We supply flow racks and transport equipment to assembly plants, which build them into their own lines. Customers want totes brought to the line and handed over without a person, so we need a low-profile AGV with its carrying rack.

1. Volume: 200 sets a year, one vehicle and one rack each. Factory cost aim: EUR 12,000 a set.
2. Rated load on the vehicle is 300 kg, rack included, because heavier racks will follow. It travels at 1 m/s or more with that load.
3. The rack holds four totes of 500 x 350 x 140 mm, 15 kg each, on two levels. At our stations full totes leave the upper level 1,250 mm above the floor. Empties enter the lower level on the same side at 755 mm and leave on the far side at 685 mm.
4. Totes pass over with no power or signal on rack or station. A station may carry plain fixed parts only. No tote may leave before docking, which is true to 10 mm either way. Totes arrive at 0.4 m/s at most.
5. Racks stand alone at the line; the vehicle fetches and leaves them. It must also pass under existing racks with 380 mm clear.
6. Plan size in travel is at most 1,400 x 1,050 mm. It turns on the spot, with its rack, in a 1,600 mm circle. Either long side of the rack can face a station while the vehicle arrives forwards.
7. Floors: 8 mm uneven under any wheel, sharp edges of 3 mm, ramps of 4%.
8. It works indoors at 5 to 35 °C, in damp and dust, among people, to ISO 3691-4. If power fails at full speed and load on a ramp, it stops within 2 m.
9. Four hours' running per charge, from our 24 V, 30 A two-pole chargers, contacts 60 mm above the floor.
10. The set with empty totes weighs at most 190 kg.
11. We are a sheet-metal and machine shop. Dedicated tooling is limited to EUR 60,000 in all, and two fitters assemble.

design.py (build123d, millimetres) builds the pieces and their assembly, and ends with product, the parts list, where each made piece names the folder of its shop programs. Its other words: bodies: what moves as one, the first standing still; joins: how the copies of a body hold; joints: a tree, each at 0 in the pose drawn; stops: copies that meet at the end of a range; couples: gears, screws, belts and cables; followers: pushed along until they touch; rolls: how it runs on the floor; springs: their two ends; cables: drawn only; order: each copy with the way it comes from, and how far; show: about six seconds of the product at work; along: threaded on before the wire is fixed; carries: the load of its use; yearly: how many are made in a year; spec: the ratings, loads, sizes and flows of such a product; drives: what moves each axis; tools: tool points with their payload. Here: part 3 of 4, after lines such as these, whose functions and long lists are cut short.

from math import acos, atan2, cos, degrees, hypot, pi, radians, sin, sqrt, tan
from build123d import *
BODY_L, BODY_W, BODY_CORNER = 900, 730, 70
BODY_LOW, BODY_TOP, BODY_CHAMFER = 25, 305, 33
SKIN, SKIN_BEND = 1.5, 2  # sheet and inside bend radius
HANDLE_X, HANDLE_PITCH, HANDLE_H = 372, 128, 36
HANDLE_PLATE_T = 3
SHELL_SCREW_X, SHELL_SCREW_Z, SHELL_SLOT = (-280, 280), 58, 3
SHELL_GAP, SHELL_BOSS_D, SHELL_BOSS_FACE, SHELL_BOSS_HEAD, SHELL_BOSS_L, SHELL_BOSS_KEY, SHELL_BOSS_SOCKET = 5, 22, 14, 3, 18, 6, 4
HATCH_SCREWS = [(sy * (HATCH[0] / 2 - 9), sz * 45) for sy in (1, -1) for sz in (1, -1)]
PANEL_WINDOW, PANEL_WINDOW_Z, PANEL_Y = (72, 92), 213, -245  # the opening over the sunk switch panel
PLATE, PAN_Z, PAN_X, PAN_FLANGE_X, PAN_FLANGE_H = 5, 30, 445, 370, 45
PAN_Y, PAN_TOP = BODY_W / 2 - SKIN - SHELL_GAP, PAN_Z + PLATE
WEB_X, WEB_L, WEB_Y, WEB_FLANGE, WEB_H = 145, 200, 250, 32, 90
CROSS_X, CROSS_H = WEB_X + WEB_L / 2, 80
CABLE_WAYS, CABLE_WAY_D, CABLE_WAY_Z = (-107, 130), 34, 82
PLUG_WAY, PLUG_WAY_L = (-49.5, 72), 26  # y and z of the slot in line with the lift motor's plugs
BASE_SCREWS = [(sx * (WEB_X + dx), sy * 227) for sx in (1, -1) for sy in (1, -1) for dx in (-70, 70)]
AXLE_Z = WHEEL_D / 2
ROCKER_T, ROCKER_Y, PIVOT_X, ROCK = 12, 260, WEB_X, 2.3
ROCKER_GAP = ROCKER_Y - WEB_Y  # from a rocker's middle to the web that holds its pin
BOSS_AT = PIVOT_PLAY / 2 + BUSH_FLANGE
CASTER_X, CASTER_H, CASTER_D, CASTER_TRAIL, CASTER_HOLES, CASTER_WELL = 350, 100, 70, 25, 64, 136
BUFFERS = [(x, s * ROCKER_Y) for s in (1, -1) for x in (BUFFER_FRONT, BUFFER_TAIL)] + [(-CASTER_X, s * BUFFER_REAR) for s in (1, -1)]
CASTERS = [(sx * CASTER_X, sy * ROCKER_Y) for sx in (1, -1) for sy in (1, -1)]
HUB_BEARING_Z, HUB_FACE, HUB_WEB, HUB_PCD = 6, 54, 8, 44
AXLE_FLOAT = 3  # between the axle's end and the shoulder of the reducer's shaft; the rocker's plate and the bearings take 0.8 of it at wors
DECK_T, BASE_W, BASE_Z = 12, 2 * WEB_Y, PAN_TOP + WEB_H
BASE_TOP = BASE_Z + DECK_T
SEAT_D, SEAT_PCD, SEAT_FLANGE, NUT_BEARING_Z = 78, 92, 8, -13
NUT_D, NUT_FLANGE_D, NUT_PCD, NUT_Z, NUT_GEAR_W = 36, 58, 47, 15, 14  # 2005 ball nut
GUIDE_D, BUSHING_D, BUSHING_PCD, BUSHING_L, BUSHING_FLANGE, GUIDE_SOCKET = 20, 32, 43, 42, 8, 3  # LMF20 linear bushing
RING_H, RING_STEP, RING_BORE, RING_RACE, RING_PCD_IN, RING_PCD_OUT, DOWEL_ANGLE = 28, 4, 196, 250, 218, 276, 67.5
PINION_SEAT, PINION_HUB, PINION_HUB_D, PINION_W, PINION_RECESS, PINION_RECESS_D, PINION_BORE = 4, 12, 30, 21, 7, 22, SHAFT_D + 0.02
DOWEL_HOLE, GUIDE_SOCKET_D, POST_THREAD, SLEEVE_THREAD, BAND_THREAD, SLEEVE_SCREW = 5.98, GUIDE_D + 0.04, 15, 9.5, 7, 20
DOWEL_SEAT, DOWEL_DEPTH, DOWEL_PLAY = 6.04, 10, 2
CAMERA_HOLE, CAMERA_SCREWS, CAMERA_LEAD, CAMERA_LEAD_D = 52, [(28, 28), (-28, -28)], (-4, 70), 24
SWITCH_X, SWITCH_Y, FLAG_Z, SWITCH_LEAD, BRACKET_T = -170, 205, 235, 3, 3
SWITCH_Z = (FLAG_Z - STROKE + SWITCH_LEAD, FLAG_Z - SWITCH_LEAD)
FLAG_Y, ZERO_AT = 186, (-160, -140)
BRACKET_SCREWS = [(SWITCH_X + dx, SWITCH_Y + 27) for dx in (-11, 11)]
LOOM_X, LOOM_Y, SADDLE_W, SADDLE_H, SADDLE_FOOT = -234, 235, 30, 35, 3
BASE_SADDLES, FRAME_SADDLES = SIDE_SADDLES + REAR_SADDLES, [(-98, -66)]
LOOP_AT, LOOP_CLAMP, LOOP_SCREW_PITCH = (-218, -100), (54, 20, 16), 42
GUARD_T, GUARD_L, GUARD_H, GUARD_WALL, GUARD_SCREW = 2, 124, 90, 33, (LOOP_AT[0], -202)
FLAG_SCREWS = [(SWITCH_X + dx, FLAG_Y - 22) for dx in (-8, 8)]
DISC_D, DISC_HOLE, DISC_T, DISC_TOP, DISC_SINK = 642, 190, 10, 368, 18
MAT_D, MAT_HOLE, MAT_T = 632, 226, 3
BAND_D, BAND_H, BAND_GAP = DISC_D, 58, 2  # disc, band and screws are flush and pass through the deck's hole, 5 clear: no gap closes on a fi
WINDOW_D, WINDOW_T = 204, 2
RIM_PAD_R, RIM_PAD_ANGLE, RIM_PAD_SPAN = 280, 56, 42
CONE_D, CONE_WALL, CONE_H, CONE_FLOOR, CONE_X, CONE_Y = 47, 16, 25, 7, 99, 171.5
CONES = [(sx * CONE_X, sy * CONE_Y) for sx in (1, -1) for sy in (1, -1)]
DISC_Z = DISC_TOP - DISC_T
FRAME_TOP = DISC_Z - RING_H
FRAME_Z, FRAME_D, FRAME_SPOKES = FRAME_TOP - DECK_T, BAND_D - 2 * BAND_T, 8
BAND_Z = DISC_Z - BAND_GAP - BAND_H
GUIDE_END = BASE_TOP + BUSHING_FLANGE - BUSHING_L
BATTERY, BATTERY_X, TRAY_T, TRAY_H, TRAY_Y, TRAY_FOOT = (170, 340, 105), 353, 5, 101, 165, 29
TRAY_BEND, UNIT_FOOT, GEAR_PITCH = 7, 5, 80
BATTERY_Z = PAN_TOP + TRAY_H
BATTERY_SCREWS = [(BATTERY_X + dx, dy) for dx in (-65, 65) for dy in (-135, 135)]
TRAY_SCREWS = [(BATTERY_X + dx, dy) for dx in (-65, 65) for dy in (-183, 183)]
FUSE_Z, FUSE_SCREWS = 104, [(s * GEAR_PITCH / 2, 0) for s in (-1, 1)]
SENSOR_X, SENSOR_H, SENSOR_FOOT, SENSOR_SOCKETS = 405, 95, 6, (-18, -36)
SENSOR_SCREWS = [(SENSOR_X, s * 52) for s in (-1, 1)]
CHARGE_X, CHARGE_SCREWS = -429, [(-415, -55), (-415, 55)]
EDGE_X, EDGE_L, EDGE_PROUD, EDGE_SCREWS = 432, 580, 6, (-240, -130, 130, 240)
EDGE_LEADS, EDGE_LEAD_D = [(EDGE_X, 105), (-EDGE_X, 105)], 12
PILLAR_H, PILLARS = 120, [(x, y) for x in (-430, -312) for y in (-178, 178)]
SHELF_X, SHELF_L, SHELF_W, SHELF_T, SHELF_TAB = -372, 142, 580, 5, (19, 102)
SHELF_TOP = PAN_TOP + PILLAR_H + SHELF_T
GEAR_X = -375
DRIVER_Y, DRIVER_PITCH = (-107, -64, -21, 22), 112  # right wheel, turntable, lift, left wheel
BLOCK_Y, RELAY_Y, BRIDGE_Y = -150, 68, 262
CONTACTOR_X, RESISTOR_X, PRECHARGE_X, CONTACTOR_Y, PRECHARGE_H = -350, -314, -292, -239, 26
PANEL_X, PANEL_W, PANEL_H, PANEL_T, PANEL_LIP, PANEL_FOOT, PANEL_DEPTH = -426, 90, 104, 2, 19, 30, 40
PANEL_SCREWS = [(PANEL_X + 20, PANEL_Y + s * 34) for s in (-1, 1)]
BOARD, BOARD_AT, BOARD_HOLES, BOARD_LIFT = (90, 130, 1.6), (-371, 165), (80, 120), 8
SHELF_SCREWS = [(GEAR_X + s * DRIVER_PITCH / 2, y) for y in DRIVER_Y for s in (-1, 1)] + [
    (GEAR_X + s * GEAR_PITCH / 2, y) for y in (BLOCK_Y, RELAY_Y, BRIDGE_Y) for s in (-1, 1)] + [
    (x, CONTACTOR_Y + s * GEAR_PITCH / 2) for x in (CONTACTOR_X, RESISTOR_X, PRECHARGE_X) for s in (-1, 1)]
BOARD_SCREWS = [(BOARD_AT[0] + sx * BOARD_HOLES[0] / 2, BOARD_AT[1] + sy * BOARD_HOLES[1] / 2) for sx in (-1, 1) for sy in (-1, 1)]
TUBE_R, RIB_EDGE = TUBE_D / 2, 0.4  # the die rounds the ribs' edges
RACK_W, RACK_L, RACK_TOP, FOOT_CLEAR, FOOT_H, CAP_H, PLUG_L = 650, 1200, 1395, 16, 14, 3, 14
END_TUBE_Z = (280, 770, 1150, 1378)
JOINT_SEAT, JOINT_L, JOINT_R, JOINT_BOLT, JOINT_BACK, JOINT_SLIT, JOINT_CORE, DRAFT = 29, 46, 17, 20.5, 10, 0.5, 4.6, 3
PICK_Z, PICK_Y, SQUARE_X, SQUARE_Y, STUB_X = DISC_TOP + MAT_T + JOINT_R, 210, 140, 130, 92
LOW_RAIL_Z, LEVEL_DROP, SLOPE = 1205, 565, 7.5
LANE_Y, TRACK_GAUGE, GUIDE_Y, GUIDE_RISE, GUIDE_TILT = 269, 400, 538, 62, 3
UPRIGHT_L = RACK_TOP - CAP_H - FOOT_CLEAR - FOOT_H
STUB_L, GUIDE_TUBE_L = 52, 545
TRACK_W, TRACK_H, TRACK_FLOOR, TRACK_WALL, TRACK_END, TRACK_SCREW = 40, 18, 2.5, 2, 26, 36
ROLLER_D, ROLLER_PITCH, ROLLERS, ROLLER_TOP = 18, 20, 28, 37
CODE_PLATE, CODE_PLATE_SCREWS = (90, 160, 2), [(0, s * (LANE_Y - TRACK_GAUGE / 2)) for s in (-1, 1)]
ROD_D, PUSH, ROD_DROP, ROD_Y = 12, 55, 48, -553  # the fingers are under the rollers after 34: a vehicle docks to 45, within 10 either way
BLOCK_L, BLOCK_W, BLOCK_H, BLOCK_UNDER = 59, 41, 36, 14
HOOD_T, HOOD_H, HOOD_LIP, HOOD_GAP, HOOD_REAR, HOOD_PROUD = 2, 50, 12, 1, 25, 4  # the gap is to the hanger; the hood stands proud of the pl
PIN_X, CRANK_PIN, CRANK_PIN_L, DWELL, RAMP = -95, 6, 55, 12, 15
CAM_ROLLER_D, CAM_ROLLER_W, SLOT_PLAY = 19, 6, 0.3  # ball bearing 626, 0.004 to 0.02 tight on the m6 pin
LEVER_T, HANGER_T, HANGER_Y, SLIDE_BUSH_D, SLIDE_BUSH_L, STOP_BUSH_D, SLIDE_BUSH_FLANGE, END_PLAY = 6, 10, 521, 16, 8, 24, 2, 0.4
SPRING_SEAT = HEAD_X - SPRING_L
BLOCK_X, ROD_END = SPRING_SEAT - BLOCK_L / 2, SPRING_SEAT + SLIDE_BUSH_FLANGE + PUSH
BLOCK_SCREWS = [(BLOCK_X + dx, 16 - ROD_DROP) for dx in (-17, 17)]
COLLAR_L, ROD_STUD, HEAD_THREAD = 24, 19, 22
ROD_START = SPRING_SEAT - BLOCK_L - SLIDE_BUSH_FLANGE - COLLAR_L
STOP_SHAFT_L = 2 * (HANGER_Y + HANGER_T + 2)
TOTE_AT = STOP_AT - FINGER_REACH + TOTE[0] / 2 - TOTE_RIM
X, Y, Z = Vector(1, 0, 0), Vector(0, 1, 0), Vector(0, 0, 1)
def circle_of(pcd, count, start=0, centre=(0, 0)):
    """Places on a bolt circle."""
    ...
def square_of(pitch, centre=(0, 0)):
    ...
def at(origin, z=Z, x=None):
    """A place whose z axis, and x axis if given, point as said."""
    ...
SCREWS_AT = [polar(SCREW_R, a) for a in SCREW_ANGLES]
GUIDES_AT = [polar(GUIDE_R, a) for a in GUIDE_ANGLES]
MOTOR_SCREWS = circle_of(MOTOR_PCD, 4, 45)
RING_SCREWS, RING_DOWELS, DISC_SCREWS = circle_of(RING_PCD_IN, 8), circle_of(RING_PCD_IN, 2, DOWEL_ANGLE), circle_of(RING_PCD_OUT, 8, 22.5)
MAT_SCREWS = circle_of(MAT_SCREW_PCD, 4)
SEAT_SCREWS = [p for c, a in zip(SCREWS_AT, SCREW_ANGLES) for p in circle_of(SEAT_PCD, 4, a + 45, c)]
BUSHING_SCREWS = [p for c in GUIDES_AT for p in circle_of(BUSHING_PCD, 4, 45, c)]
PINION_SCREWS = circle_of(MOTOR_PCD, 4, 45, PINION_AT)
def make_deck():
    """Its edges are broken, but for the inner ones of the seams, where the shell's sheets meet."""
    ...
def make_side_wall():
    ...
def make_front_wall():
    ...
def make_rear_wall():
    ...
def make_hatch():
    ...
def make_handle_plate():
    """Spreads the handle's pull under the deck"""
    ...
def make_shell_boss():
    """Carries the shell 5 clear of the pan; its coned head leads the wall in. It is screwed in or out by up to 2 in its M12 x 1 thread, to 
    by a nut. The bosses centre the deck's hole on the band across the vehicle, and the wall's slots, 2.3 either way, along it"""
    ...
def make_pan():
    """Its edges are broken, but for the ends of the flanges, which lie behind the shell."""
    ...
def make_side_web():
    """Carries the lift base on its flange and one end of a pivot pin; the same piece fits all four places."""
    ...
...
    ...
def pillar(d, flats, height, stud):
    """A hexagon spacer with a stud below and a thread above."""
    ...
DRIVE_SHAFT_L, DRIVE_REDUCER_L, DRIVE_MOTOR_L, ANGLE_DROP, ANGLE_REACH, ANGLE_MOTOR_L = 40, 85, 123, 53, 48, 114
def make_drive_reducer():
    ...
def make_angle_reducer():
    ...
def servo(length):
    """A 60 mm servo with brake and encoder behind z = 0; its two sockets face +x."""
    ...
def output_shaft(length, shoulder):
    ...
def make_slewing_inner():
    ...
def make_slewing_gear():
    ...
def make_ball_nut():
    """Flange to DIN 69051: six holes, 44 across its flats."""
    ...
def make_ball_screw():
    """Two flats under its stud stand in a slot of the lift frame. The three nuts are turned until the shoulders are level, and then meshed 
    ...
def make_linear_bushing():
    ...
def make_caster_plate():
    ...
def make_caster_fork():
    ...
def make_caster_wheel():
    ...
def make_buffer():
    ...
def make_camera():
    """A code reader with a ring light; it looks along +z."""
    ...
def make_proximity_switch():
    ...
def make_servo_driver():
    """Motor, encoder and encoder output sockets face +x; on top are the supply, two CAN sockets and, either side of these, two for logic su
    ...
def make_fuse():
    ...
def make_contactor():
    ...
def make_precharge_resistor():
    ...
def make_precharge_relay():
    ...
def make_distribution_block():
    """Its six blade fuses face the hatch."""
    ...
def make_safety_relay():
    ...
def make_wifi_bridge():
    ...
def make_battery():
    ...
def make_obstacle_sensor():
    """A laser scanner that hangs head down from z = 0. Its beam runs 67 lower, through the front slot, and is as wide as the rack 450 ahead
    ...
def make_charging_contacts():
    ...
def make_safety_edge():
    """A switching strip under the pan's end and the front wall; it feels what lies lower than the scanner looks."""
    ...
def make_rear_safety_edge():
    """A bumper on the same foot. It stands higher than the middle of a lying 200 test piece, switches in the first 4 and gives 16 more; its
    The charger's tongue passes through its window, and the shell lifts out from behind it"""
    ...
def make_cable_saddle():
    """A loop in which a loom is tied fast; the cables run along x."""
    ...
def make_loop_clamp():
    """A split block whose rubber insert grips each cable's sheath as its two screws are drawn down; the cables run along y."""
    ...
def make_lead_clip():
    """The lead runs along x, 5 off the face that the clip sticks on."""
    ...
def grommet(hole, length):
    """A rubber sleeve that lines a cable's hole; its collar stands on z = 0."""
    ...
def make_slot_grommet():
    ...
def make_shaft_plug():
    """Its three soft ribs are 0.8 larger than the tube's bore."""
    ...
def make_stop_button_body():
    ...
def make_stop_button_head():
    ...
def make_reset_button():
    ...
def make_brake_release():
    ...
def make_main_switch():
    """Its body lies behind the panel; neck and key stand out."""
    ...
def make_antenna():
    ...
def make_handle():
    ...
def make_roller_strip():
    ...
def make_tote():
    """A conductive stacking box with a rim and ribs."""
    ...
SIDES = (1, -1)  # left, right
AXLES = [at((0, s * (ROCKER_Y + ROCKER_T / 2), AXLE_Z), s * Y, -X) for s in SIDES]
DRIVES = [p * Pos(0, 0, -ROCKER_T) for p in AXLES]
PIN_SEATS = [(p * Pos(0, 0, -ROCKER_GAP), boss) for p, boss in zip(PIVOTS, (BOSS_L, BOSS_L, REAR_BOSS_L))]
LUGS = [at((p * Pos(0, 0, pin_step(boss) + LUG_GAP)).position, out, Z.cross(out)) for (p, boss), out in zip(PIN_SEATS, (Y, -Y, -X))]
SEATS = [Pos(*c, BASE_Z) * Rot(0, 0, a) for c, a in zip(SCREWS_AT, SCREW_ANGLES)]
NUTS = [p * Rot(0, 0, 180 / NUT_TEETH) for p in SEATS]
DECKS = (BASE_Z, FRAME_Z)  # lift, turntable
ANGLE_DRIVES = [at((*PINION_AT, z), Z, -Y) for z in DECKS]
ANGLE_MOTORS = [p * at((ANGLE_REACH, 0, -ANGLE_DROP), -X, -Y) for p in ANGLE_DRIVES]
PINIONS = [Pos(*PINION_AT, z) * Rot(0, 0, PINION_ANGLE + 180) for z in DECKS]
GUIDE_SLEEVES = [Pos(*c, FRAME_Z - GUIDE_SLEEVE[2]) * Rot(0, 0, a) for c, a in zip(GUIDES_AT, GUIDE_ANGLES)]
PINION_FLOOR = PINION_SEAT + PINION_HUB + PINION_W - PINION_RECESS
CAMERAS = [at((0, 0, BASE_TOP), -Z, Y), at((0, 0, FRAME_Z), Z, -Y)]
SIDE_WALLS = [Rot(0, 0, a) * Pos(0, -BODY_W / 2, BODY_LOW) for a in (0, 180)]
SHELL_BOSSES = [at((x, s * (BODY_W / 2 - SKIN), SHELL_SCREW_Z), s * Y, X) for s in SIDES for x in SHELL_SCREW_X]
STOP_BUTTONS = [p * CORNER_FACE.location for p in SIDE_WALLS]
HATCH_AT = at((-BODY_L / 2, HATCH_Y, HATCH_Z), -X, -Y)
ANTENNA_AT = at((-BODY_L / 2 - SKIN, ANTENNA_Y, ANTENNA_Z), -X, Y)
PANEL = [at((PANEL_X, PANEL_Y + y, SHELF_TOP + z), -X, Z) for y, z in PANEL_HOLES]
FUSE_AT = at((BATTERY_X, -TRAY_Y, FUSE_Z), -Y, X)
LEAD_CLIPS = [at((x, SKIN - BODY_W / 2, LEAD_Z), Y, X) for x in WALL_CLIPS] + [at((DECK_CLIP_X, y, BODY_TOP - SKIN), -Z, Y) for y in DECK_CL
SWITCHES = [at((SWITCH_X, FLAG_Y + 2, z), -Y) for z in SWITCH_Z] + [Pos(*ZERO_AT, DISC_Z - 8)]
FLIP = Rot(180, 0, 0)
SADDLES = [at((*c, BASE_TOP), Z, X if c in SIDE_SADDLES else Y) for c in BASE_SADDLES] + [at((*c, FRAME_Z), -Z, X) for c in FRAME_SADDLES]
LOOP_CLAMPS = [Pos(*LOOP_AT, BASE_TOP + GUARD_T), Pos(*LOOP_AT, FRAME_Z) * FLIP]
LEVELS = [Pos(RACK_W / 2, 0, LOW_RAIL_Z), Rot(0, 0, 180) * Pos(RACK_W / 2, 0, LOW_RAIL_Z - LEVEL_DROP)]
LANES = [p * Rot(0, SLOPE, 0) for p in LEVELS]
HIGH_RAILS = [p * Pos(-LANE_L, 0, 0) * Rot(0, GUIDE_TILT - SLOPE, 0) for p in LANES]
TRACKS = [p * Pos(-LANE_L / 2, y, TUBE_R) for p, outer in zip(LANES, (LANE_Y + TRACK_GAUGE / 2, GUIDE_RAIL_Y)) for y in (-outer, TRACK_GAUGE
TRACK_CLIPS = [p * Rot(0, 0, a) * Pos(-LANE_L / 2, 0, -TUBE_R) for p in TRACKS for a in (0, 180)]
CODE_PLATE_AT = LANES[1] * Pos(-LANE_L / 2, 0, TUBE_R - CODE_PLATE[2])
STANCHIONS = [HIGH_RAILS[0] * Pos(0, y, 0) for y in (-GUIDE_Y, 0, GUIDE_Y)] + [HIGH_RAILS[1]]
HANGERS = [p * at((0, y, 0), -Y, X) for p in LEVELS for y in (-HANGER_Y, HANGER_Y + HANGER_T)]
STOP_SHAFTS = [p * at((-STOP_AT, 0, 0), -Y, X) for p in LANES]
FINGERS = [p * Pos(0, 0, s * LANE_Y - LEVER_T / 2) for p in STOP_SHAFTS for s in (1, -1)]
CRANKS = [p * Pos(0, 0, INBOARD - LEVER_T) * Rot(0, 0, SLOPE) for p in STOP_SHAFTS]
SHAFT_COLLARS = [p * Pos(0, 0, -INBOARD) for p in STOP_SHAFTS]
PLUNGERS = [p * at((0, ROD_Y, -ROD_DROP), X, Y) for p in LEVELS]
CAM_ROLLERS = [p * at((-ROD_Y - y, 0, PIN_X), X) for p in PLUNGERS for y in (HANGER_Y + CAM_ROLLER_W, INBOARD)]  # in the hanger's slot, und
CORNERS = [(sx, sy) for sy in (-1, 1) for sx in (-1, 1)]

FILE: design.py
# Each tube starts in a joint whose origin lies on the axis of the tube that it hooks: x along the new tube, z along the screw.
TUBES = {"Cross tube": [], "Long tube": [], "Frame tie": [], "Frame bar": [], "Stub tube": [], "Guide tube": []}
JOINTS = []


def lay(kind, start, hooks, span=0):
    """Adds a tube with its joint on the first of hooks and, over a span, a second joint on the other."""
    TUBES[kind].append(start * at((JOINT_SEAT, 0, 0), X, Y))
    name = f"{kind}-{len(TUBES[kind])}"
    JOINTS.extend(zip((start, start * Pos(span, 0, 0) * Rot(0, 0, 180)), hooks, (name, name)))


def uprights(*corners):
    return [f"Upright-{CORNERS.index(c) + 1}" for c in corners]


for sy in (-1, 1):
    for z in END_TUBE_Z:
        lay("Cross tube", at((-RACK_W / 2, sy * RACK_L / 2, z), sy * Y, X), uprights((-1, sy), (1, sy)), RACK_W)
HIGH_RAIL_Z = LOW_RAIL_Z + RACK_W * tan(radians(SLOPE))
for sx, z in ((-1, PICK_Z), (1, PICK_Z), (1, LOW_RAIL_Z), (-1, LOW_RAIL_Z - LEVEL_DROP), (-1, HIGH_RAIL_Z), (1, HIGH_RAIL_Z - LEVEL_DROP)):
    lay("Long tube", at((sx * RACK_W / 2, -RACK_L / 2, z), sx * X, Y), uprights((sx, -1), (sx, 1)), RACK_L)
TUBES["Long tube"][4:] = [p * at((0, JOINT_SEAT - RACK_L / 2, 0), Y, X) for p in HIGH_RAILS]  # turned in their sockets to tilt the guides
for s in (-1, 1):
    lay("Cross tube", Pos(-RACK_W / 2, s * PICK_Y, PICK_Z), ["Long tube-1", "Long tube-2"], RACK_W)
for s in (-1, 1):
    lay("Frame tie", at((s * SQUARE_X, -PICK_Y, PICK_Z), Z, Y), ["Cross tube-9", "Cross tube-10"], 2 * PICK_Y)
for s in (-1, 1):
    lay("Frame bar", Pos(-SQUARE_X, s * SQUARE_Y, PICK_Z), ["Frame tie-1", "Frame tie-2"], 2 * SQUARE_X)
for sx, sy in CORNERS:
    lay("Stub tube", at((sx * STUB_X, sy * PICK_Y, PICK_Z), Z, sy * Y), ["Cross tube-9" if sy < 0 else "Cross tube-10"])
for p, rail in zip(STANCHIONS, (5, 5, 5, 6)):
    lay("Stub tube", p * at((0, 0, 0), -X, Z), [f"Long tube-{rail}"])
for k, (p, way) in enumerate(zip(STANCHIONS, (1, 1, -1, 1))):
    lay("Guide tube", p * at((0, 0, GUIDE_RISE), way * Y, X), [f"Stub tube-{k + 5}"])
UPRIGHTS = [Pos(sx * RACK_W / 2, sy * RACK_L / 2, FOOT_CLEAR + FOOT_H) for sx, sy in CORNERS]
CAPS = ([(p * Pos(0, 0, UPRIGHT_L), f"Upright-{k}") for k, p in enumerate(UPRIGHTS, 1)]
        + [(p * Pos(0, 0, STUB_L), f"Stub tube-{k}") for k, p in enumerate(TUBES["Stub tube"], 1)]
        + [(p * Pos(0, 0, GUIDE_TUBE_L), f"Guide tube-{k}") for k, p in enumerate(TUBES["Guide tube"], 1)])


def copies(piece, places):
    return [p * piece for p in places]


def pattern(points, z, frames=(Location(),), turn=Location()):
    """The places of fasteners at points of a plane at height z, in each of frames."""
    return [f * Pos(x, y, z) * turn for f in frames for x, y in points]


if __name__ == "__main__":
    assembly = Compound(children=[
        Pos(0, 0, PAN_Z) * make_pan(),  # Pan-1
        *copies(make_side_web(), [Pos(sx * WEB_X, sy * WEB_Y, PAN_TOP) * Rot(0, 0, 90 - 90 * sy) for sx in SIDES for sy in SIDES]),  # Side web
        *copies(make_cross_web(), [at((s * CROSS_X, 0, PAN_TOP), s * X, s * Y) for s in SIDES]),  # Cross web
        *copies(make_pivot_lug(), LUGS),  # Pivot lug
        at((ROCKER_GAP - CASTER_X, 0, PAN_TOP), Z, -Y) * make_rear_bow(),  # Rear bow-1
        *copies(make_buffer(), pattern(BUFFERS, PAN_TOP)),  # Buffer
        *copies(make_side_rocker(), [at((0, s * ROCKER_Y + ROCKER_T / 2, AXLE_Z), -Y, X) for s in SIDES]),  # Side rocker
        at((-CASTER_X - ROCKER_T / 2, 0, AXLE_Z), X, Y) * make_rear_rocker(),  # Rear rocker-1
        *copies(make_caster_pad(), pattern(CASTERS, CASTER_H)),  # Caster pad
        *copies(make_caster_plate(), pattern(CASTERS, CASTER_H)),  # Caster plate
        *copies(make_caster_fork(), pattern(CASTERS, CASTER_H)),  # Caster fork
        *copies(make_caster_wheel(), [at((x - CASTER_TRAIL, y, CASTER_D / 2), Y) for x, y in CASTERS]),  # Caster wheel
        *copies(cap_screw(8, 12), pattern([p for c in CASTERS for p in square_of(CASTER_HOLES, c)], CASTER_H - 4, turn=FLIP)),  # Caster screw
        *copies(make_pivot_boss(), [p * Pos(0, 0, BOSS_AT) for p, _ in PIN_SEATS[:2]]),  # Pivot boss
        PIN_SEATS[2][0] * Pos(0, 0, BOSS_AT) * make_rear_pivot_boss(),  # Rear pivot boss-1
        *copies(make_pivot_bush(), [p * end for p, boss in PIN_SEATS for end in (Pos(0, 0, BOSS_AT + boss), Pos(0, 0, BOSS_AT) * FLIP)]),  # Pivot bush
        *copies(make_pivot_pin(), [p for p, _ in PIN_SEATS[:2]]),  # Pivot pin
        PIN_SEATS[2][0] * make_rear_pivot_pin(),  # Rear pivot pin-1
        *copies(ring(13, 24, 2.5), [p * FLIP * Pos(0, 0, PLATE) for p, _ in PIN_SEATS]),  # Pivot washer
        *copies(lock_nut(), [p * FLIP * Pos(0, 0, PLATE + 2.5) for p, _ in PIN_SEATS]),  # Pivot nut
        *copies(make_axle_housing(), AXLES),  # Axle housing
        *copies(ring(33.7, 52, 15), [p * Pos(0, 0, HUB_BEARING_Z + dz) for p in AXLES for dz in (0, 15)]),  # Axle bearing outer
        *copies(ring(25, 33.6, 15), [p * Pos(0, 0, HUB_BEARING_Z + dz) for p in AXLES for dz in (0, 15)]),  # Axle bearing inner
        *copies(circlip(46, 55, 2, -6.7), [p * Pos(0, 0, HUB_CLIP_Z) for p in AXLES]),  # Housing circlip
        *copies(circlip(23.9, 30, 1.2, 4.4), [p * Pos(0, 0, HUB_BEARING_Z - 1.2) for p in AXLES]),  # Axle circlip
        *copies(make_axle(), AXLES),  # Axle
        *copies(make_drive_reducer(), DRIVES),  # Drive reducer
        *copies(servo(DRIVE_MOTOR_L), [p * Pos(0, 0, -DRIVE_REDUCER_L) for p in DRIVES]),  # Drive motor
        *copies(output_shaft(DRIVE_SHAFT_L, ROCKER_T - 1 - AXLE_FLOAT), DRIVES),  # Drive output
        *copies(cap_screw(5, 30), pattern(MOTOR_SCREWS, 8, AXLES)),  # Drive screw
        *copies(make_wheel_hub(), [p * Pos(0, 0, HUB_FACE) for p in AXLES]),  # Wheel hub
        *copies(make_tyre(), [p * Pos(0, 0, HUB_FACE) for p in AXLES]),  # Tyre
        *copies(cap_screw(6, 16), pattern(circle_of(HUB_PCD, 4, 45), HUB_FACE + HUB_WEB, AXLES)),  # Wheel screw
        Pos(0, 0, BASE_Z) * make_lift_base(),  # Lift base-1
        *copies(cap_screw(5, 20), pattern(BASE_SCREWS, BASE_TOP)),  # Base screw
        *copies(make_nut_seat(), SEATS),  # Nut seat
        *copies(cap_screw(5, 16), pattern(SEAT_SCREWS, BASE_Z - SEAT_FLANGE, turn=FLIP)),  # Seat screw
        *copies(ring(52.1, 68, 12), [p * Pos(0, 0, NUT_BEARING_Z) for p in SEATS]),  # Nut bearing outer
        *copies(ring(45, 52, 12), [p * Pos(0, 0, NUT_BEARING_Z) for p in SEATS]),  # Nut bearing inner
        *copies(circlip(61, 71, 2.5, -7.8), [p * Pos(0, 0, SEAT_CLIP_Z) for p in SEATS]),  # Seat circlip
        *copies(circlip(42.5, 51, 1.75, 6.7), [p * Pos(0, 0, NUT_BEARING_Z - 1.75) for p in NUTS]),  # Sleeve circlip
        *copies(make_nut_sleeve(), NUTS),  # Nut sleeve
        *copies(make_ball_nut(), [p * Pos(0, 0, NUT_Z) for p in NUTS]),  # Ball nut
        *copies(make_nut_gear(), [p * Pos(0, 0, NUT_GEAR_Z) for p in NUTS]),  # Nut gear

        *copies(make_gear_washer(), [p * Pos(0, 0, NUT_GEAR_Z + NUT_GEAR_W) for p in NUTS]),  # Gear washer
        *copies(cap_screw(6, 25), pattern(circle_of(NUT_PCD, 4), NUT_GEAR_Z + NUT_GEAR_W + GEAR_WASHER_T, NUTS)),  # Gear screw
        *copies(make_dust_cap(), SEATS),  # Dust cap
        *copies(make_ball_screw(), pattern(SCREWS_AT, FRAME_Z)),  # Ball screw
        *copies(ring(13, 24, 2.5), pattern(SCREWS_AT, FRAME_TOP)),  # Frame washer
        *copies(lock_nut(), pattern(SCREWS_AT, FRAME_TOP + 2.5)),  # Frame nut
        *copies(make_linear_bushing(), pattern(GUIDES_AT, BASE_TOP)),  # Linear bushing
        *copies(cap_screw(5, 12), pattern(BUSHING_SCREWS, BASE_TOP + BUSHING_FLANGE - 5.1)),  # Bushing screw
        *copies(make_guide_post(), pattern(GUIDES_AT, GUIDE_END)),  # Guide post
        *copies(make_guide_sleeve(), GUIDE_SLEEVES),  # Guide sleeve
        *copies(set_screw(5, 6), [p * at((GUIDE_D / 2 + 6, 0, SLEEVE_SCREW), X) for p in GUIDE_SLEEVES]),  # Sleeve set screw
        *copies(make_guide_washer(), pattern(GUIDES_AT, GUIDE_END - GUIDE_WASHER[2])),  # Guide washer
        *copies(button_screw(8, 16), pattern(GUIDES_AT, GUIDE_END - GUIDE_WASHER[2], turn=FLIP)),  # Washer screw
        *copies(cap_screw(8, 20), pattern(GUIDES_AT, FRAME_TOP)),  # Post screw
        Pos(0, 0, FRAME_Z) * make_lift_frame(),  # Lift frame-1
        *copies(make_slewing_inner(), [Pos(0, 0, z + DECK_T) for z in DECKS]),  # Slewing inner ring
        *copies(make_slewing_gear(), [Pos(0, 0, z + DECK_T) for z in DECKS]),  # Slewing gear ring
        *copies(ring(0, 6, 20), [p for z in DECKS for p in pattern(RING_DOWELS, z + DECK_T - DOWEL_DEPTH)]),  # Ring dowel
        *copies(cap_screw(8, 25), [p for z in DECKS for p in pattern(RING_SCREWS, z + DECK_T + RING_H - RING_STEP - 10)]),  # Ring screw
        ANGLE_DRIVES[0] * make_angle_reducer(),  # Lift reducer-1
        ANGLE_MOTORS[0] * servo(ANGLE_MOTOR_L),  # Lift motor-1
        PINIONS[0] * output_shaft(PINION_FLOOR - 0.5, PINION_SEAT),  # Lift output-1
        ANGLE_DRIVES[1] * make_angle_reducer(),  # Turntable reducer-1
        ANGLE_MOTORS[1] * servo(ANGLE_MOTOR_L),  # Turntable motor-1
        PINIONS[1] * output_shaft(PINION_FLOOR - 0.5, PINION_SEAT),  # Turntable output-1
        *copies(cap_screw(5, 16), [p for z in DECKS for p in pattern(PINION_SCREWS, z + DECK_T - 5.5)]),  # Reducer screw
        *copies(make_pinion(), [p * Pos(0, 0, PINION_SEAT + PINION_HUB) for p in PINIONS]),  # Pinion
        *copies(make_end_washer(), [p * Pos(0, 0, PINION_FLOOR) for p in PINIONS]),  # End washer
        *copies(button_screw(6, 16), [p * Pos(0, 0, PINION_FLOOR + END_WASHER[2]) for p in PINIONS]),  # Pinion screw
        *copies(make_camera(), CAMERAS),  # Code camera
        *copies(cap_screw(4, 12), pattern(CAMERA_SCREWS, -4, [CAMERAS[0]], FLIP) + pattern(CAMERA_SCREWS, -4, [CAMERAS[1]], FLIP)),  # Camera screw
        Pos(SWITCH_X, SWITCH_Y, BASE_TOP) * make_switch_bracket(),  # Switch bracket-1
        Pos(SWITCH_X, FLAG_Y, FRAME_Z) * make_lift_flag(),  # Lift flag-1
        *copies(cap_screw(5, 12), pattern(BRACKET_SCREWS, BASE_TOP + BRACKET_T) + pattern(FLAG_SCREWS, FRAME_Z - BRACKET_T, turn=FLIP)),  # Bracket screw
        *copies(make_proximity_switch(), SWITCHES),  # Proximity switch
        *copies(nut(12, 18, 6), [at((SWITCH_X, SWITCH_Y + BRACKET_T, z), Y) for z in SWITCH_Z] + [Pos(*ZERO_AT, FRAME_Z - 6)]),  # Switch nut
        *copies(make_cable_saddle(), SADDLES),  # Cable saddle
        *copies(button_screw(5, 10), [p * Pos(0, 0, SADDLE_FOOT) for p in SADDLES]),  # Saddle screw
        Pos(*LOOP_AT, BASE_TOP) * make_loop_guard(),  # Loop guard-1
        Pos(*GUARD_SCREW, BASE_TOP + GUARD_T) * button_screw(5, 10),  # Guard screw-1
        *copies(make_loop_clamp(), LOOP_CLAMPS),  # Loop clamp
        *copies(cap_screw(5, 25), pattern([(s * LOOP_SCREW_PITCH / 2, 0) for s in SIDES], LOOP_CLAMP[2], LOOP_CLAMPS)),  # Loop clamp screw
        *copies(grommet(CABLE_WAY_D, PLATE), [at((-CROSS_X - PLATE, y, CABLE_WAY_Z), -X) for y in CABLE_WAYS]),  # Web grommet
        at((-CROSS_X - PLATE, *PLUG_WAY), -X, Y) * make_slot_grommet(),  # Slot grommet-1
        *copies(grommet(EDGE_LEAD_D, PLATE - 1), pattern(EDGE_LEADS, PAN_TOP)),  # Pan grommet
        Pos(*EDGE_LEADS[1], SHELF_TOP) * grommet(EDGE_LEAD_D, SHELF_T),  # Plate grommet-1
        Pos(*CAMERA_LEAD, BASE_TOP) * grommet(CAMERA_LEAD_D, DECK_T),  # Base grommet-1
        *copies(make_band(), [Pos(0, 0, BAND_Z) * Rot(0, 0, a) for a in BAND_HALVES]),  # Band
        *copies(countersunk_screw(3, 8), [Rot(0, 0, a) * at((BAND_D / 2 - 0.14, 0, BAND_SCREW_Z), X) for a in BAND_ANGLES]),  # Band screw
        Pos(0, 0, DISC_Z) * make_disc(),  # Disc-1
        Pos(0, 0, DISC_TOP) * make_disc_mat(),  # Disc mat-1
        *copies(make_rim_pad(), [Pos(0, 0, DISC_TOP + MAT_T) * Rot(0, 0, a + s * RIM_PAD_ANGLE) for a in (0, 180) for s in SIDES]),  # Rim pad
        *copies(make_locating_cone(), pattern(CONES, DISC_TOP)),  # Locating cone
        *copies(cap_screw(8, 16), pattern(CONES, DISC_TOP + CONE_FLOOR)),  # Cone screw
        *copies(button_screw(5, 10), pattern(MAT_SCREWS, DISC_TOP + MAT_T)),  # Mat screw
        Pos(0, 0, DISC_Z - WINDOW_T) * make_camera_window(),  # Camera window-1
        *copies(countersunk_screw(8, 25), pattern(DISC_SCREWS, DISC_TOP - 0.04)),  # Disc screw
        Pos(*ZERO_AT, DISC_Z) * FLIP * cap_screw(6, 8),  # Zero mark screw-1
        Pos(BATTERY_X, 0, PAN_TOP) * make_battery_tray(),  # Battery tray-1
        Pos(BATTERY_X, 0, BATTERY_Z) * make_battery(),  # Battery-1
        *copies(cap_screw(5, 10), pattern(TRAY_SCREWS, PAN_TOP + TRAY_T) + pattern(BATTERY_SCREWS, BATTERY_Z - TRAY_T, turn=FLIP)),  # Battery screw
        Pos(SENSOR_X, 0, BATTERY_Z - TRAY_T) * make_obstacle_sensor(),  # Obstacle sensor-1
        Pos(CHARGE_X, 0, PAN_TOP) * make_charging_contacts(),  # Charging contacts-1
        *copies(cap_screw(5, 10), pattern(SENSOR_SCREWS, BATTERY_Z - TRAY_T - SENSOR_FOOT, turn=FLIP) + pattern(CHARGE_SCREWS, PAN_TOP + UNIT_FOOT)),  # Sensor screw
        Pos(EDGE_X, 0, PAN_Z) * make_safety_edge(),  # Safety edge-1
        Rot(0, 0, 180) * Pos(EDGE_X, 0, PAN_Z) * make_rear_safety_edge(),  # Rear safety edge-1
        *copies(cap_screw(5, 12), pattern([(s * EDGE_X, y) for s in SIDES for y in EDGE_SCREWS], PAN_Z - 6, turn=FLIP)),  # Edge screw
        *copies(pillar(5, 8, PILLAR_H, PLATE), pattern(PILLARS, PAN_TOP)),  # Pillar
        Pos(SHELF_X, 0, SHELF_TOP - SHELF_T) * make_electrical_plate(),  # Electrical plate-1
        *copies(button_screw(5, 12), pattern(PILLARS, SHELF_TOP)),  # Plate screw
        *copies(make_servo_driver(), [Pos(GEAR_X, y, SHELF_TOP) for y in DRIVER_Y]),  # Servo driver
        FUSE_AT * make_fuse(),  # Fuse-1
        Pos(CONTACTOR_X, CONTACTOR_Y, SHELF_TOP) * Rot(0, 0, 90) * make_contactor(),  # Contactor-1
        Pos(RESISTOR_X, CONTACTOR_Y, SHELF_TOP) * Rot(0, 0, 90) * make_precharge_resistor(),  # Precharge resistor-1
        Pos(PRECHARGE_X, CONTACTOR_Y, SHELF_TOP) * Rot(0, 0, 90) * make_precharge_relay(),  # Precharge relay-1
        Pos(PANEL_X, PANEL_Y, SHELF_TOP) * make_switch_panel(),  # Switch panel-1
        Pos(GEAR_X, BLOCK_Y, SHELF_TOP) * make_distribution_block(),  # Distribution block-1
        Pos(GEAR_X, RELAY_Y, SHELF_TOP) * make_safety_relay(),  # Safety relay-1
        Pos(GEAR_X, BRIDGE_Y, SHELF_TOP) * make_wifi_bridge(),  # Wi-Fi bridge-1
        *copies(cap_screw(4, 8), pattern(FUSE_SCREWS, 3, [FUSE_AT]) + pattern(PANEL_SCREWS, SHELF_TOP + PANEL_T) + pattern(SHELF_SCREWS, SHELF_TOP + 3)),  # Unit screw
        *copies(pillar(3, 5.5, BOARD_LIFT, 5), pattern(BOARD_SCREWS, SHELF_TOP)),  # Board spacer
        Pos(*BOARD_AT, SHELF_TOP + BOARD_LIFT) * make_control_board(),  # Control board-1
        *copies(cap_screw(3, 6), pattern(BOARD_SCREWS, SHELF_TOP + BOARD_LIFT + BOARD[2])),  # Board screw
        Pos(0, 0, BODY_TOP) * make_deck(),  # Deck-1
        *copies(make_side_wall(), SIDE_WALLS),  # Side wall
        at((BODY_L / 2 - SKIN, 0, BODY_LOW), X, Y) * make_front_wall(),  # Front wall-1
        at((SKIN - BODY_L / 2, 0, BODY_LOW), -X, -Y) * make_rear_wall(),  # Rear wall-1
        *copies(make_lead_clip(), LEAD_CLIPS),  # Lead clip
        *copies(make_shell_boss(), SHELL_BOSSES),  # Shell boss
        *copies(nut(12, 18, 6), pattern([(0, 0)], -SHELL_GAP - PLATE, SHELL_BOSSES, FLIP)),  # Boss nut
        *copies(button_screw(5, 10), pattern([(0, 0)], SKIN, SHELL_BOSSES)),  # Shell screw
        Pos(HANDLE_X, 0, BODY_TOP) * make_handle(),  # Handle-1
        Pos(HANDLE_X, 0, BODY_TOP - SKIN - HANDLE_PLATE_T) * make_handle_plate(),  # Handle plate-1
        *copies(button_screw(5, 12), pattern([(HANDLE_X, s * HANDLE_PITCH / 2) for s in SIDES], BODY_TOP - SKIN - HANDLE_PLATE_T, turn=FLIP)),  # Handle screw
        HATCH_AT * make_hatch(),  # Hatch-1
        *copies(clinch_nut(), pattern(HATCH_SCREWS, -SKIN, [HATCH_AT], FLIP)),  # Hatch nut
        *copies(button_screw(4, 6), pattern(HATCH_SCREWS, SKIN, [HATCH_AT])),  # Hatch screw
        *copies(make_stop_button_body(), STOP_BUTTONS),  # Stop button
        *copies(make_stop_button_head(), STOP_BUTTONS),  # Stop button head
        PANEL[0] * make_main_switch(),  # Main switch-1
        PANEL[1] * make_reset_button(),  # Reset button-1
        PANEL[2] * make_brake_release(),  # Brake release-1
        ANTENNA_AT * make_antenna(),  # Antenna-1
        *copies(nut(22, 27, 6), pattern([(0, 0)], -SKIN - 6, STOP_BUTTONS + [ANTENNA_AT]) + pattern([(0, 0)], -PANEL_T - 6, PANEL[1:]) + PANEL[:1]),  # Panel nut
        *copies(make_upright(), UPRIGHTS),  # Upright
        *copies(make_cross_tube(), TUBES["Cross tube"]),  # Cross tube
        *copies(make_long_tube(), TUBES["Long tube"]),  # Long tube
        *copies(make_frame_tie(), TUBES["Frame tie"]),  # Frame tie
        *copies(make_frame_bar(), TUBES["Frame bar"]),  # Frame bar
        *copies(make_stub_tube(), TUBES["Stub tube"]),  # Stub tube
        *copies(make_guide_tube(), TUBES["Guide tube"]),  # Guide tube
        *copies(make_joint_base(), [p * FLIP for p, _, _ in JOINTS]),  # Joint base
        *copies(make_joint_cap(), [p for p, _, _ in JOINTS]),  # Joint cap
        *copies(cap_screw(6, 20), [p * Pos(JOINT_BOLT, 0, JOINT_BACK) for p, _, _ in JOINTS]),  # Joint screw
        *copies(make_tube_cap(), [p for p, _ in CAPS]),  # Tube cap
        *copies(make_foot(), [p * Pos(0, 0, -FOOT_H) for p in UPRIGHTS]),  # Foot
        *copies(make_track_rail(), TRACKS[:4] + TRACKS[5:7]),  # Track rail
        *copies(make_guide_rail(), [TRACKS[4] * Rot(0, 0, 180), TRACKS[7]]),  # Guide rail
        *copies(make_roller_strip(), TRACKS),  # Roller strip
        *copies(make_track_clip(), TRACK_CLIPS),  # Track clip
        *copies(set_screw(5, 8), [p * CLIP_SCREW * Pos(0, 0, TUBE_R + 8) for p in TRACK_CLIPS]),  # Clip set screw
        *copies(button_screw(5, 10), pattern(TRACK_HOLES, TRACK_FLOOR + 1.5, TRACKS)),  # Track screw
        CODE_PLATE_AT * make_code_plate(),  # Code plate-1
        *copies(button_screw(4, 6), pattern(CODE_PLATE_SCREWS, 0, [CODE_PLATE_AT], FLIP)),  # Code plate screw
        *copies(make_hanger(), HANGERS[::2]),  # Hanger
        *copies(make_shaft_hanger(), HANGERS[1::2]),  # Shaft hanger
        *copies(cap_screw(5, 25), [p * at((HANGER_SCREW, EAR_H, HANGER_T / 2), Y) for p in HANGERS]),  # Hanger screw
        *copies(make_stop_bush(), [p * turn * Pos(0, 0, -HANGER_Y) for p in STOP_SHAFTS for turn in (FLIP, Location())]),  # Stop bush
        *copies(ring(0, CRANK_PIN, 2 * HANGER_T), pattern([LIMIT_XZ], -HANGER_T, HANGERS[::2])),  # Limit dowel
        *copies(make_stop_shaft(), STOP_SHAFTS),  # Stop shaft
        *copies(make_shaft_plug(), [p * turn * Pos(0, 0, STOP_SHAFT_L / 2) for p in STOP_SHAFTS for turn in (Location(), FLIP)]),  # Shaft plug
        *copies(make_stop_finger(), FINGERS),  # Stop finger
        *copies(make_crank(), CRANKS),  # Crank
        *copies(make_shaft_collar(), SHAFT_COLLARS),  # Shaft collar
        *copies(make_plunger_guide(), [p * Pos(BLOCK_X, -HANGER_Y - HANGER_T, -ROD_DROP) for p in LEVELS]),  # Plunger guide
        *copies(make_plunger_hood(), [p * Pos(BLOCK_X, -HANGER_Y - HANGER_T, -ROD_DROP) for p in LEVELS]),  # Plunger hood
        *copies(make_slide_bush(), [p * Pos(0, 0, BLOCK_X) * turn * Pos(0, 0, BLOCK_L / 2) for p in PLUNGERS for turn in (Location(), FLIP)]),  # Slide bush
        *copies(cap_screw(5, 50), pattern(BLOCK_SCREWS, HANGER_T + BLOCK_W + HOOD_T, HANGERS[::2])),  # Guide screw
        *copies(make_plunger_rod(), PLUNGERS),  # Plunger rod
        *copies(make_rod_collar(), [p * Pos(0, 0, ROD_START) for p in PLUNGERS]),  # Rod collar
        *copies(ring(0, CRANK_PIN, CRANK_PIN_L), [p * at((-10, 0, PIN_X), X) for p in PLUNGERS]),  # Crank pin
        *copies(ring(CRANK_PIN, 10.2, CAM_ROLLER_W), CAM_ROLLERS),  # Cam roller inner
        *copies(ring(10.3, CAM_ROLLER_D, CAM_ROLLER_W), CAM_ROLLERS),  # Cam roller outer
        *copies(make_plunger_spring(), [p * Pos(0, 0, SPRING_SEAT) for p in PLUNGERS]),  # Plunger spring
        *copies(make_plunger_head(), PLUNGERS),  # Plunger head
        *copies(make_tote(), [LANES[0] * Pos(-TOTE_AT, s * LANE_Y, ROLLER_TOP) for s in (-1, 1)]),  # Tote
    ])


# ================================================================ the product
def ids(piece, first, last=None):
    return [f"{piece}-{k}" for k in range(first, (last or first) + 1)]


def share(piece, k, each):
    """The k-th set (from 1) of so many copies."""
    return ids(piece, (k - 1) * each + 1, k * each)


def of(k, *pieces):
    return [f"{piece}-{k}" for piece in pieces]


def point(place, *local):
    return list((place * Pos(*local)).position)


def way(place, *local):
    return list(Vector(point(place, *local)) - place.position)


def made(material, finish, *names, **more):
    return {n: {"folder": n.lower().replace(" ", "_"), "material": material, "finish": finish, **more} for n in names}


def thread(d, pitch, start, end, male=False):
    return {"male": male, "d": d, "pitch": pitch, "from": list(start), "to": list(end)}


def unit(name, finish, grams, material="steel", **more):
    return {"bought": name, "finish": finish, "material": material, "grams": grams, **more}


YELLOW, BLACK, SILVER = "#f0a50a paint", "black paint", "aluminium"
STEEL, ALLOY, PROFILE, ACETAL = "mild steel S235", "aluminium 6061-T6", "aluminium 6063-T6", "acetal (POM)"
DRIVE = "servo gearmotor 24 V 400 W 3000 rpm, planetary reducer 20:1, output 24 N m, 17-bit safety encoder, spring brake 0.7 N m"
LIFT_DRIVE = "servo gearmotor 24 V 200 W 3000 rpm, right-angle planetary reducer 10:1, output 6 N m, 17-bit multi-turn absolute safety encoder, spring brake 1.3 N m"
TURN_DRIVE = "servo gearmotor 24 V 200 W 3000 rpm, right-angle planetary reducer 50:1, output 28 N m, 17-bit multi-turn absolute safety encoder, spring brake 1.3 N m"
SLEWING = "sealed four-point ball slewing bearing 196 x 304 x 28, external gear module 2, 150 teeth"
BALL_SCREW = "rolled ball screw 2005 with flanged nut and machined end"
CASTER = "swivel castor 70 x 32, polyurethane, 150 kg"
STOP_BUTTON = "emergency stop button 22 mm, two normally closed contacts, 24 V 6 A"
FLANGE_THREADS = [thread(5, 0.8, (x, y, 0), (x, y, -10)) for x, y in MOTOR_SCREWS]
SHAFT_THREAD = [thread(6, 1, (0, 0, PINION_FLOOR - 0.5), (0, 0, PINION_FLOOR - 16.5))]
BARREL = [thread(22, 1, (0, 0, 0), (0, 0, -12), True)]

LOCKS = {**dict.fromkeys(("Caster screw", "Wheel screw", "Drive screw", "Base screw", "Seat screw", "Gear screw", "Bushing screw", "Post screw", "Washer screw", "Ring screw",
                          "Reducer screw", "Disc screw", "Band screw", "Zero mark screw", "Bracket screw", "Camera screw", "Saddle screw", "Battery screw", "Sensor screw",
                          "Edge screw", "Unit screw", "Plate screw", "Handle screw", "Joint screw", "Track screw", "Hanger screw", "Cone screw",
                          "Clip set screw", "Sleeve set screw", "Mat screw", "Guide screw", "Guard screw", "Loop clamp screw", "Code plate screw"), ", nylon patch"),  # against shaking
         "Pinion screw": ", thread lock"}  # in the end of a keyed shaft that turns both ways
PLATED = dict.fromkeys(("Joint screw", "Mat screw", "Cone screw", "Hanger screw", "Guide screw", "Track screw"), {"finish": "zinc steel"})  # bright heads on the rack and the disc

PIECES = {
    **made("steel DC01", YELLOW, "Deck", "Side wall", "Front wall", "Rear wall", "Hatch"),
    **made("steel DC01", BLACK, "Switch panel"),
    **made("aluminium 5052-H32", BLACK, "Band"),
    **made("acrylic", "black plastic", "Camera window"),
    **made("structural steel S355", "dark grey paint", "Cross web", "Pivot lug", "Rear bow"),

    **made("structural steel S355", "dark grey paint", "Pan",
           threads=[thread(12, 1, *[(x, s * y, SHELL_SCREW_Z - PAN_Z) for y in (PAN_Y, PAN_Y - PLATE)]) for s in SIDES for x in SHELL_SCREW_X]),
    **made("free-cutting steel 11SMnPb30", "zinc steel", "Shell boss", threads=[thread(12, 1, (0, 0, -SHELL_GAP), (0, 0, -SHELL_BOSS_L), True)]),
    **made(STEEL, "dark grey paint", "Side web"),
    **made(STEEL, "zinc steel", "Side rocker", "Rear rocker", "Pivot boss", "Rear pivot boss", "Caster pad", "Lift flag", "Handle plate", "Gear washer", "Stop finger", "Shaft collar", "Locating cone"),
    **made("case-hardening steel 16MnCr5", "zinc steel", "Crank"),
    **made("structural steel S355", "zinc steel", "Stop shaft"),
    **made("aluminium 5052-H32", SILVER, "Battery tray", "Electrical plate", "Loop guard", "Code plate", "Plunger hood"),
    **made("steel C45", "blackened steel", "Pivot pin", "Rear pivot pin", "Axle", "Axle housing", "Nut sleeve", "Pinion", "Guide washer", "End washer"),
    **made("hardened shaft steel", "steel", "Guide post"),
    **made(ALLOY, SILVER, "Wheel hub", "Lift base", "Nut seat", "Disc", "Guide sleeve", "Hanger", "Shaft hanger", "Plunger guide", "Rod collar"),
    **made(ALLOY, BLACK, "Lift frame", threads=[thread(12, 1, (*ZERO_AT, 0), (*ZERO_AT, DECK_T))]),
    **made(STEEL, "zinc steel", "Switch bracket", threads=[thread(12, 1, (0, 0, z - BASE_TOP), (0, BRACKET_T, z - BASE_TOP)) for z in SWITCH_Z]),
    **made("TPU", "#8a2a1a rubber", "Tyre"),
    **made("PA6", "#e8e2cc plastic", "Nut gear"),
    **made("PP", "black plastic", "Dust cap"),
    **made("rubber NBR", "#77797a rubber", "Disc mat", "Rim pad"),
    **made("FR4", "green", "Control board"),
    **made(PROFILE, SILVER, "Upright", "Cross tube", "Long tube", "Frame tie", "Frame bar", "Stub tube", "Guide tube", "Track rail", "Guide rail", "Track clip"),
    **made("aluminium A380", SILVER, "Joint cap", "Joint base"),
    **made("TPE", "#d2d4d2 plastic", "Tube cap"),
    **made(ACETAL, "#eeeeE4 plastic", "Foot", "Slide bush", "Stop bush"),
    **made(ACETAL, "#eeeeE4 plastic", "Plunger head", threads=[thread(8, 1.25, (0, 0, ROD_END), (0, 0, ROD_END + HEAD_THREAD))]),
    **made("stainless steel 303", "stainless steel", "Plunger rod", threads=[thread(8, 1.25, (0, 0, ROD_END + 2.5), (0, 0, ROD_END + ROD_STUD), True)]),
    **made("stainless steel 304", "stainless steel", "Plunger spring"),
    **{name: {"bought": size + LOCKS.get(name, ""), **PLATED.get(name, {})} for size, names in {
        "ISO4762 M3x6": ["Board screw"], "ISO4762 M4x8": ["Unit screw"], "ISO4762 M4x12": ["Camera screw"],
        "ISO4762 M5x10": ["Sensor screw", "Battery screw"], "ISO4762 M5x12": ["Bushing screw", "Bracket screw", "Edge screw"], "ISO4762 M5x16": ["Seat screw", "Reducer screw"],
        "ISO4762 M5x20": ["Base screw"], "ISO4762 M5x25": ["Hanger screw", "Loop clamp screw"], "ISO4762 M5x30": ["Drive screw"], "ISO4762 M5x50": ["Guide screw"],
        "ISO4762 M6x8": ["Zero mark screw"], "ISO4762 M6x16": ["Wheel screw"], "ISO4762 M6x20": ["Joint screw"], "ISO4762 M6x25": ["Gear screw"],
        "ISO4762 M8x12": ["Caster screw"], "ISO4762 M8x16": ["Cone screw"], "ISO4762 M8x20": ["Post screw"], "ISO4762 M8x25": ["Ring screw"], "ISO10642 M8x25": ["Disc screw"],
        "ISO7380 M5x10": ["Saddle screw", "Guard screw", "Track screw", "Mat screw"], "ISO7380 M5x12": ["Handle screw", "Plate screw"], "ISO7380 M6x16": ["Pinion screw"], "ISO7380 M8x16": ["Washer screw"],
        "ISO10642 M3x8": ["Band screw"], "ISO7380 M4x6": ["Code plate screw"], "ISO4026 M5x6": ["Sleeve set screw"], "ISO4026 M5x8": ["Clip set screw"], "CLINCH M4": ["Hatch nut"],
        "ISO4035 M12x1": ["Switch nut", "Boss nut"], "ISO7040 M12": ["Pivot nut", "Frame nut"], "ISO7089 M12": ["Pivot washer", "Frame washer"],
        "ISO2338 6x20": ["Ring dowel", "Limit dowel"], "ISO2338 6x55": ["Crank pin"], "BEARING 6205": ["Axle bearing outer", "Axle bearing inner"],
        "BEARING 626": ["Cam roller outer", "Cam roller inner"]}.items() for name in names},
    "Shell screw": {"bought": "ISO7380 M5x10, nylon patch", "finish": YELLOW},
    "Hatch screw": {"bought": "ISO7380 M4x6, nylon patch", "finish": YELLOW},
    "Shaft plug": unit("ribbed plug for tube 20 x 2", "#d2d4d2 plastic", 1, "TPE"),
    "Pivot bush": unit("oil-impregnated sintered bronze bush 20 x 24 x 16, flange 28 x 2", "bronze", 17, "sintered bronze"),
    "Cable saddle": unit("screw-down cable saddle 30 x 35 with its tie", "black plastic", 4, "PA6"),
    "Loop clamp": unit("split strain-relief clamp with rubber insert for four cables of 4 to 8 mm", SILVER, 35, "aluminium"),
    "Lead clip": unit("self-adhesive cable clip 20 x 20 for a 5 mm lead", "black plastic", 1, "PA6"),
    "Slot grommet": unit("oval grommet for a 60 x 34 slot", "black rubber", 4, "rubber"),
    **{name: unit(f"grommet for a {hole} hole", "black rubber", grams, "rubber") for name, hole, grams in (
        ("Web grommet", CABLE_WAY_D, 2), ("Pan grommet", EDGE_LEAD_D, 1), ("Plate grommet", EDGE_LEAD_D, 1), ("Base grommet", CAMERA_LEAD_D, 3))},
    "Housing circlip": unit("circlip DIN 472 52 x 2", "blackened steel", 8, "spring steel", flexible=True),
    "Axle circlip": unit("circlip DIN 471 25 x 1.2", "blackened steel", 2, "spring steel", flexible=True),
    "Seat circlip": unit("circlip DIN 472 68 x 2.5", "blackened steel", 16, "spring steel", flexible=True),
    "Sleeve circlip": unit("circlip DIN 471 45 x 1.75", "blackened steel", 8, "spring steel", flexible=True),
    "Nut bearing outer": unit("sealed ball bearing 6909, 45 x 68 x 12", "steel", 85),
    "Nut bearing inner": unit("sealed ball bearing 6909, 45 x 68 x 12", "steel", 45),
    "Drive reducer": unit(DRIVE, "steel", 1000, threads=FLANGE_THREADS),
    "Drive motor": unit(DRIVE, BLACK, 1600),
    "Drive output": unit(DRIVE, "steel", 100, threads=[thread(6, 1, (0, 0, DRIVE_SHAFT_L), (0, 0, DRIVE_SHAFT_L - 16))]),
    "Lift reducer": unit(LIFT_DRIVE, "steel", 1300, threads=FLANGE_THREADS),
    "Lift motor": unit(LIFT_DRIVE, BLACK, 1300),
    "Lift output": unit(LIFT_DRIVE, "steel", 80, threads=SHAFT_THREAD),
    "Turntable reducer": unit(TURN_DRIVE, "steel", 1500, threads=FLANGE_THREADS),
    "Turntable motor": unit(TURN_DRIVE, BLACK, 1300),
    "Turntable output": unit(TURN_DRIVE, "steel", 80, threads=SHAFT_THREAD),
    "Slewing inner ring": unit(SLEWING, "blackened steel", 3300),
    "Slewing gear ring": unit(SLEWING, "blackened steel", 3700, threads=[thread(8, 1.25, (x, y, RING_H), (x, y, RING_H - 19)) for x, y in DISC_SCREWS]),
    "Ball nut": unit(BALL_SCREW, "steel", 350),
    "Ball screw": unit(BALL_SCREW, "steel", 540, threads=[thread(12, 1.75, (0, 0, 8), (0, 0, 30), True)]),
    "Linear bushing": unit("flanged linear ball bushing LMF20UU", "steel", 180),
    "Caster plate": unit(CASTER, "zinc steel", 350),
    "Caster fork": unit(CASTER, "zinc steel", 380),
    "Caster wheel": unit(CASTER, "#8a2a1a rubber", 170, "polyurethane"),
    "Buffer": unit("rubber buffer 20 x 15 with M6 stud, shortened to 5", "black rubber", 12, "rubber", threads=[thread(6, 1, (0, 0, 0), (0, 0, -PLATE), True)]),
    "Code camera": unit("code-reading camera with infrared ring light, 24 V 4 W, RS-485", "black plastic", 180, "aluminium"),
    "Proximity switch": unit("inductive proximity switch M12, 4 mm range, 24 V PNP", "nickel", 30, "brass", threads=[thread(12, 1, (0, 0, 0), (0, 0, -42), True)]),
    "Obstacle sensor": unit("safety laser scanner, PL d, protective field 3 m, eight field sets on three pairs of select inputs, two OSSD outputs and a warning output, 24 V 6 W", "black plastic", 800, "aluminium"),
    "Safety edge": unit("safety edge 580 long with 8k2 end resistor, 24 V", "black rubber", 150, "rubber EPDM"),
    "Rear safety edge": unit("safety edge 580 x 104 with bevelled ends, foam on an aluminium carrier, 16 overtravel, with 8k2 end resistor, 24 V", "black rubber", 700, "rubber EPDM"),
    "Battery": unit("LiFePO4 battery 25.6 V 40 Ah with BMS protection, thermistor, its own fuse and a blocked charge port", "#24508c paint", 11000,
                    threads=[thread(5, 0.8, (x - BATTERY_X, y, 0), (x - BATTERY_X, y, 10)) for x, y in BATTERY_SCREWS]),
    "Charging contacts": unit("charging contact block, two poles, 30 V 30 A", "brass", 300, "brass"),
    "Servo driver": unit("servo driver 24 V 25 A, 60 A peak, CANopen, separate logic supply, quick stop, two-channel STO, brake output", "dark grey paint", 320, "aluminium"),
    "Fuse": unit("bolt-down fuse 80 A 32 V in its holder", "#b02820 plastic", 90, "PBT"),
    "Contactor": unit("DC contactor 100 A with mirror contact, coil 24 V 3 W with suppressor", "black plastic", 250, "PBT"),
    "Precharge resistor": unit("precharge resistor 22 ohm 50 W in an aluminium housing", SILVER, 40, "aluminium"),
    "Precharge relay": unit("relay module with force-guided contacts, one make 30 V 6 A and one break, coil 24 V 0.7 W with suppressor", "grey plastic", 45, "PA6"),
    "Distribution block": unit("fused distribution block 100 A: four 30 A blade fuses for the drivers, one of 5 A for the logic, one of 2 A for the precharge, and a minus bar", "grey plastic", 200, "PA6"),
    "Safety relay": unit("configurable two-channel safety relay, PL e, with edge, OSSD and feedback inputs, a motion monitor for four encoders, and field select and delayed outputs, 24 V 6 W",
                         "#e8c818 plastic", 300, "PC"),
    "Wi-Fi bridge": unit("serial Wi-Fi bridge 24 V 2 W with antenna socket", "dark grey paint", 90, "aluminium"),
    "Antenna": unit("panel antenna 2.4 GHz", "black plastic", 30, "ABS", threads=BARREL),
    "Panel nut": unit("panel nut M22 x 1", "black plastic", 3, "PA6", threads=[thread(22, 1, (0, 0, 0), (0, 0, 6))]),
    "Stop button": unit(STOP_BUTTON, "black plastic", 25, "PA6", threads=BARREL),
    "Stop button head": unit(STOP_BUTTON, "#c0281e plastic", 6, "PA6"),
    "Main switch": unit("battery main switch 100 A 32 V", "#c0281e plastic", 110, "PA6", threads=[thread(22, 1, (0, 0, -PANEL_T), (0, 0, 8), True)]),
    "Reset button": unit("push button 22 mm, 24 V 6 A", "#2050b0 plastic", 20, "PA6", threads=BARREL),
    "Brake release": unit("selector switch 22 mm, 24 V 6 A", "black plastic", 25, "PA6", threads=BARREL),
    "Handle": unit("bow handle 128, M5", SILVER, 38, "aluminium", threads=[thread(5, 0.8, (0, s * HANDLE_PITCH / 2, 0), (0, s * HANDLE_PITCH / 2, 12)) for s in SIDES]),
    "Pillar": unit("hexagon spacer M5 x 120", "zinc steel", 51, threads=[thread(5, 0.8, (0, 0, 0), (0, 0, -PLATE), True), thread(5, 0.8, (0, 0, PILLAR_H), (0, 0, PILLAR_H - 10))]),
    "Board spacer": unit("hexagon spacer M3 x 8", "brass", 2, "brass", threads=[thread(3, 0.5, (0, 0, 0), (0, 0, -5), True), thread(3, 0.5, (0, 0, BOARD_LIFT), (0, 0, BOARD_LIFT - 6))]),
    # The braked rollers carry half of a tote, and need a friction of 2 x tan 7.5 = 0.26 to hold its speed; their rubber has 0.7.
    "Roller strip": unit("roller cassette, 28 rollers 18 x 30 at 20 pitch, every second one rubber-tyred and braked to 0.3 m/s", "#e4e6ea plastic", 190, "ABS"),
    "Tote": unit("conductive stacking box 500 x 350 x 140", "black plastic", 1100, "PP", prop=True),
}

ON_BASE, ON_FRAME = (1, len(BASE_SADDLES)), (len(BASE_SADDLES) + 1, len(SADDLES))
BODIES = {"chassis": ["Pan-1"]}
for k, side in enumerate(("left", "right"), 1):
    BODIES[f"{side} rocker"] = (of(k, "Side rocker", "Pivot boss", "Caster pad", "Caster plate", "Axle housing", "Housing circlip", "Drive reducer", "Drive motor")
                                + share("Caster screw", k, 4) + share("Pivot bush", k, 2) + share("Axle bearing outer", k, 2) + share("Drive screw", k, 4))
    BODIES[f"{side} wheel"] = of(k, "Axle", "Axle circlip", "Drive output", "Wheel hub", "Tyre") + share("Axle bearing inner", k, 2) + share("Wheel screw", k, 4)
BODIES["rear rocker"] = of(1, "Rear rocker", "Rear pivot boss") + ids("Caster pad", 3, 4) + ids("Caster plate", 3, 4) + ids("Caster screw", 9, 16) + ids("Pivot bush", 5, 6)
for k in range(1, 5):
    BODIES[f"caster {k}"], BODIES[f"caster wheel {k}"] = of(k, "Caster fork"), of(k, "Caster wheel")
for k in range(1, 4):
    BODIES[f"nut {k}"] = of(k, "Nut sleeve", "Nut bearing inner", "Sleeve circlip", "Ball nut", "Nut gear", "Gear washer") + share("Gear screw", k, 4)
BODIES["lift ring"] = ["Slewing gear ring-1"]
BODIES["lift pinion"] = of(1, "Lift output", "Pinion", "End washer", "Pinion screw")
BODIES["lift"] = (of(1, "Lift frame", "Turntable reducer", "Turntable motor", "Lift flag") + of(2, "Slewing inner ring", "Code camera", "Loop clamp") + of(3, "Proximity switch", "Switch nut")
                  + [c for k in (1, 2, 3) for c in of(k, "Ball screw", "Frame washer", "Frame nut", "Guide post", "Guide sleeve", "Sleeve set screw", "Guide washer", "Washer screw", "Post screw")]
                  + share("Ring dowel", 2, 2) + share("Ring screw", 2, 8) + share("Reducer screw", 2, 4) + share("Camera screw", 2, 2) + share("Bracket screw", 2, 2) + ids("Band screw", 1, 8)
                  + ids("Band", 1, 2) + share("Loop clamp screw", 2, 2) + ids("Cable saddle", *ON_FRAME) + ids("Saddle screw", *ON_FRAME))
BODIES["turntable pinion"] = ["Turntable output-1"] + of(2, "Pinion", "End washer", "Pinion screw")
BODIES["turntable"] = ["Slewing gear ring-2"] + of(1, "Disc", "Disc mat", "Camera window", "Zero mark screw") + ids("Disc screw", 1, 8) + [
    c for k in range(1, 5) for c in of(k, "Rim pad", "Locating cone", "Cone screw", "Mat screw")]
RACK_COUNTS = {"Upright": 4, **{kind: len(places) for kind, places in TUBES.items()}, "Joint cap": len(JOINTS), "Joint base": len(JOINTS), "Joint screw": len(JOINTS),
               "Tube cap": len(CAPS), "Foot": 4, "Track rail": 6, "Guide rail": 2, "Roller strip": 8, "Track clip": 16, "Clip set screw": 16, "Track screw": 16, "Code plate": 1, "Code plate screw": 2,
               "Hanger": 2, "Limit dowel": 2, "Shaft hanger": 2, "Hanger screw": 4, "Stop bush": 4, "Slide bush": 4, "Plunger guide": 2, "Plunger hood": 2, "Guide screw": 4, "Plunger spring": 2}
BODIES["rack"] = [c for piece, count in RACK_COUNTS.items() for c in ids(piece, 1, count)]
LEVEL_NAMES = ("upper", "lower")
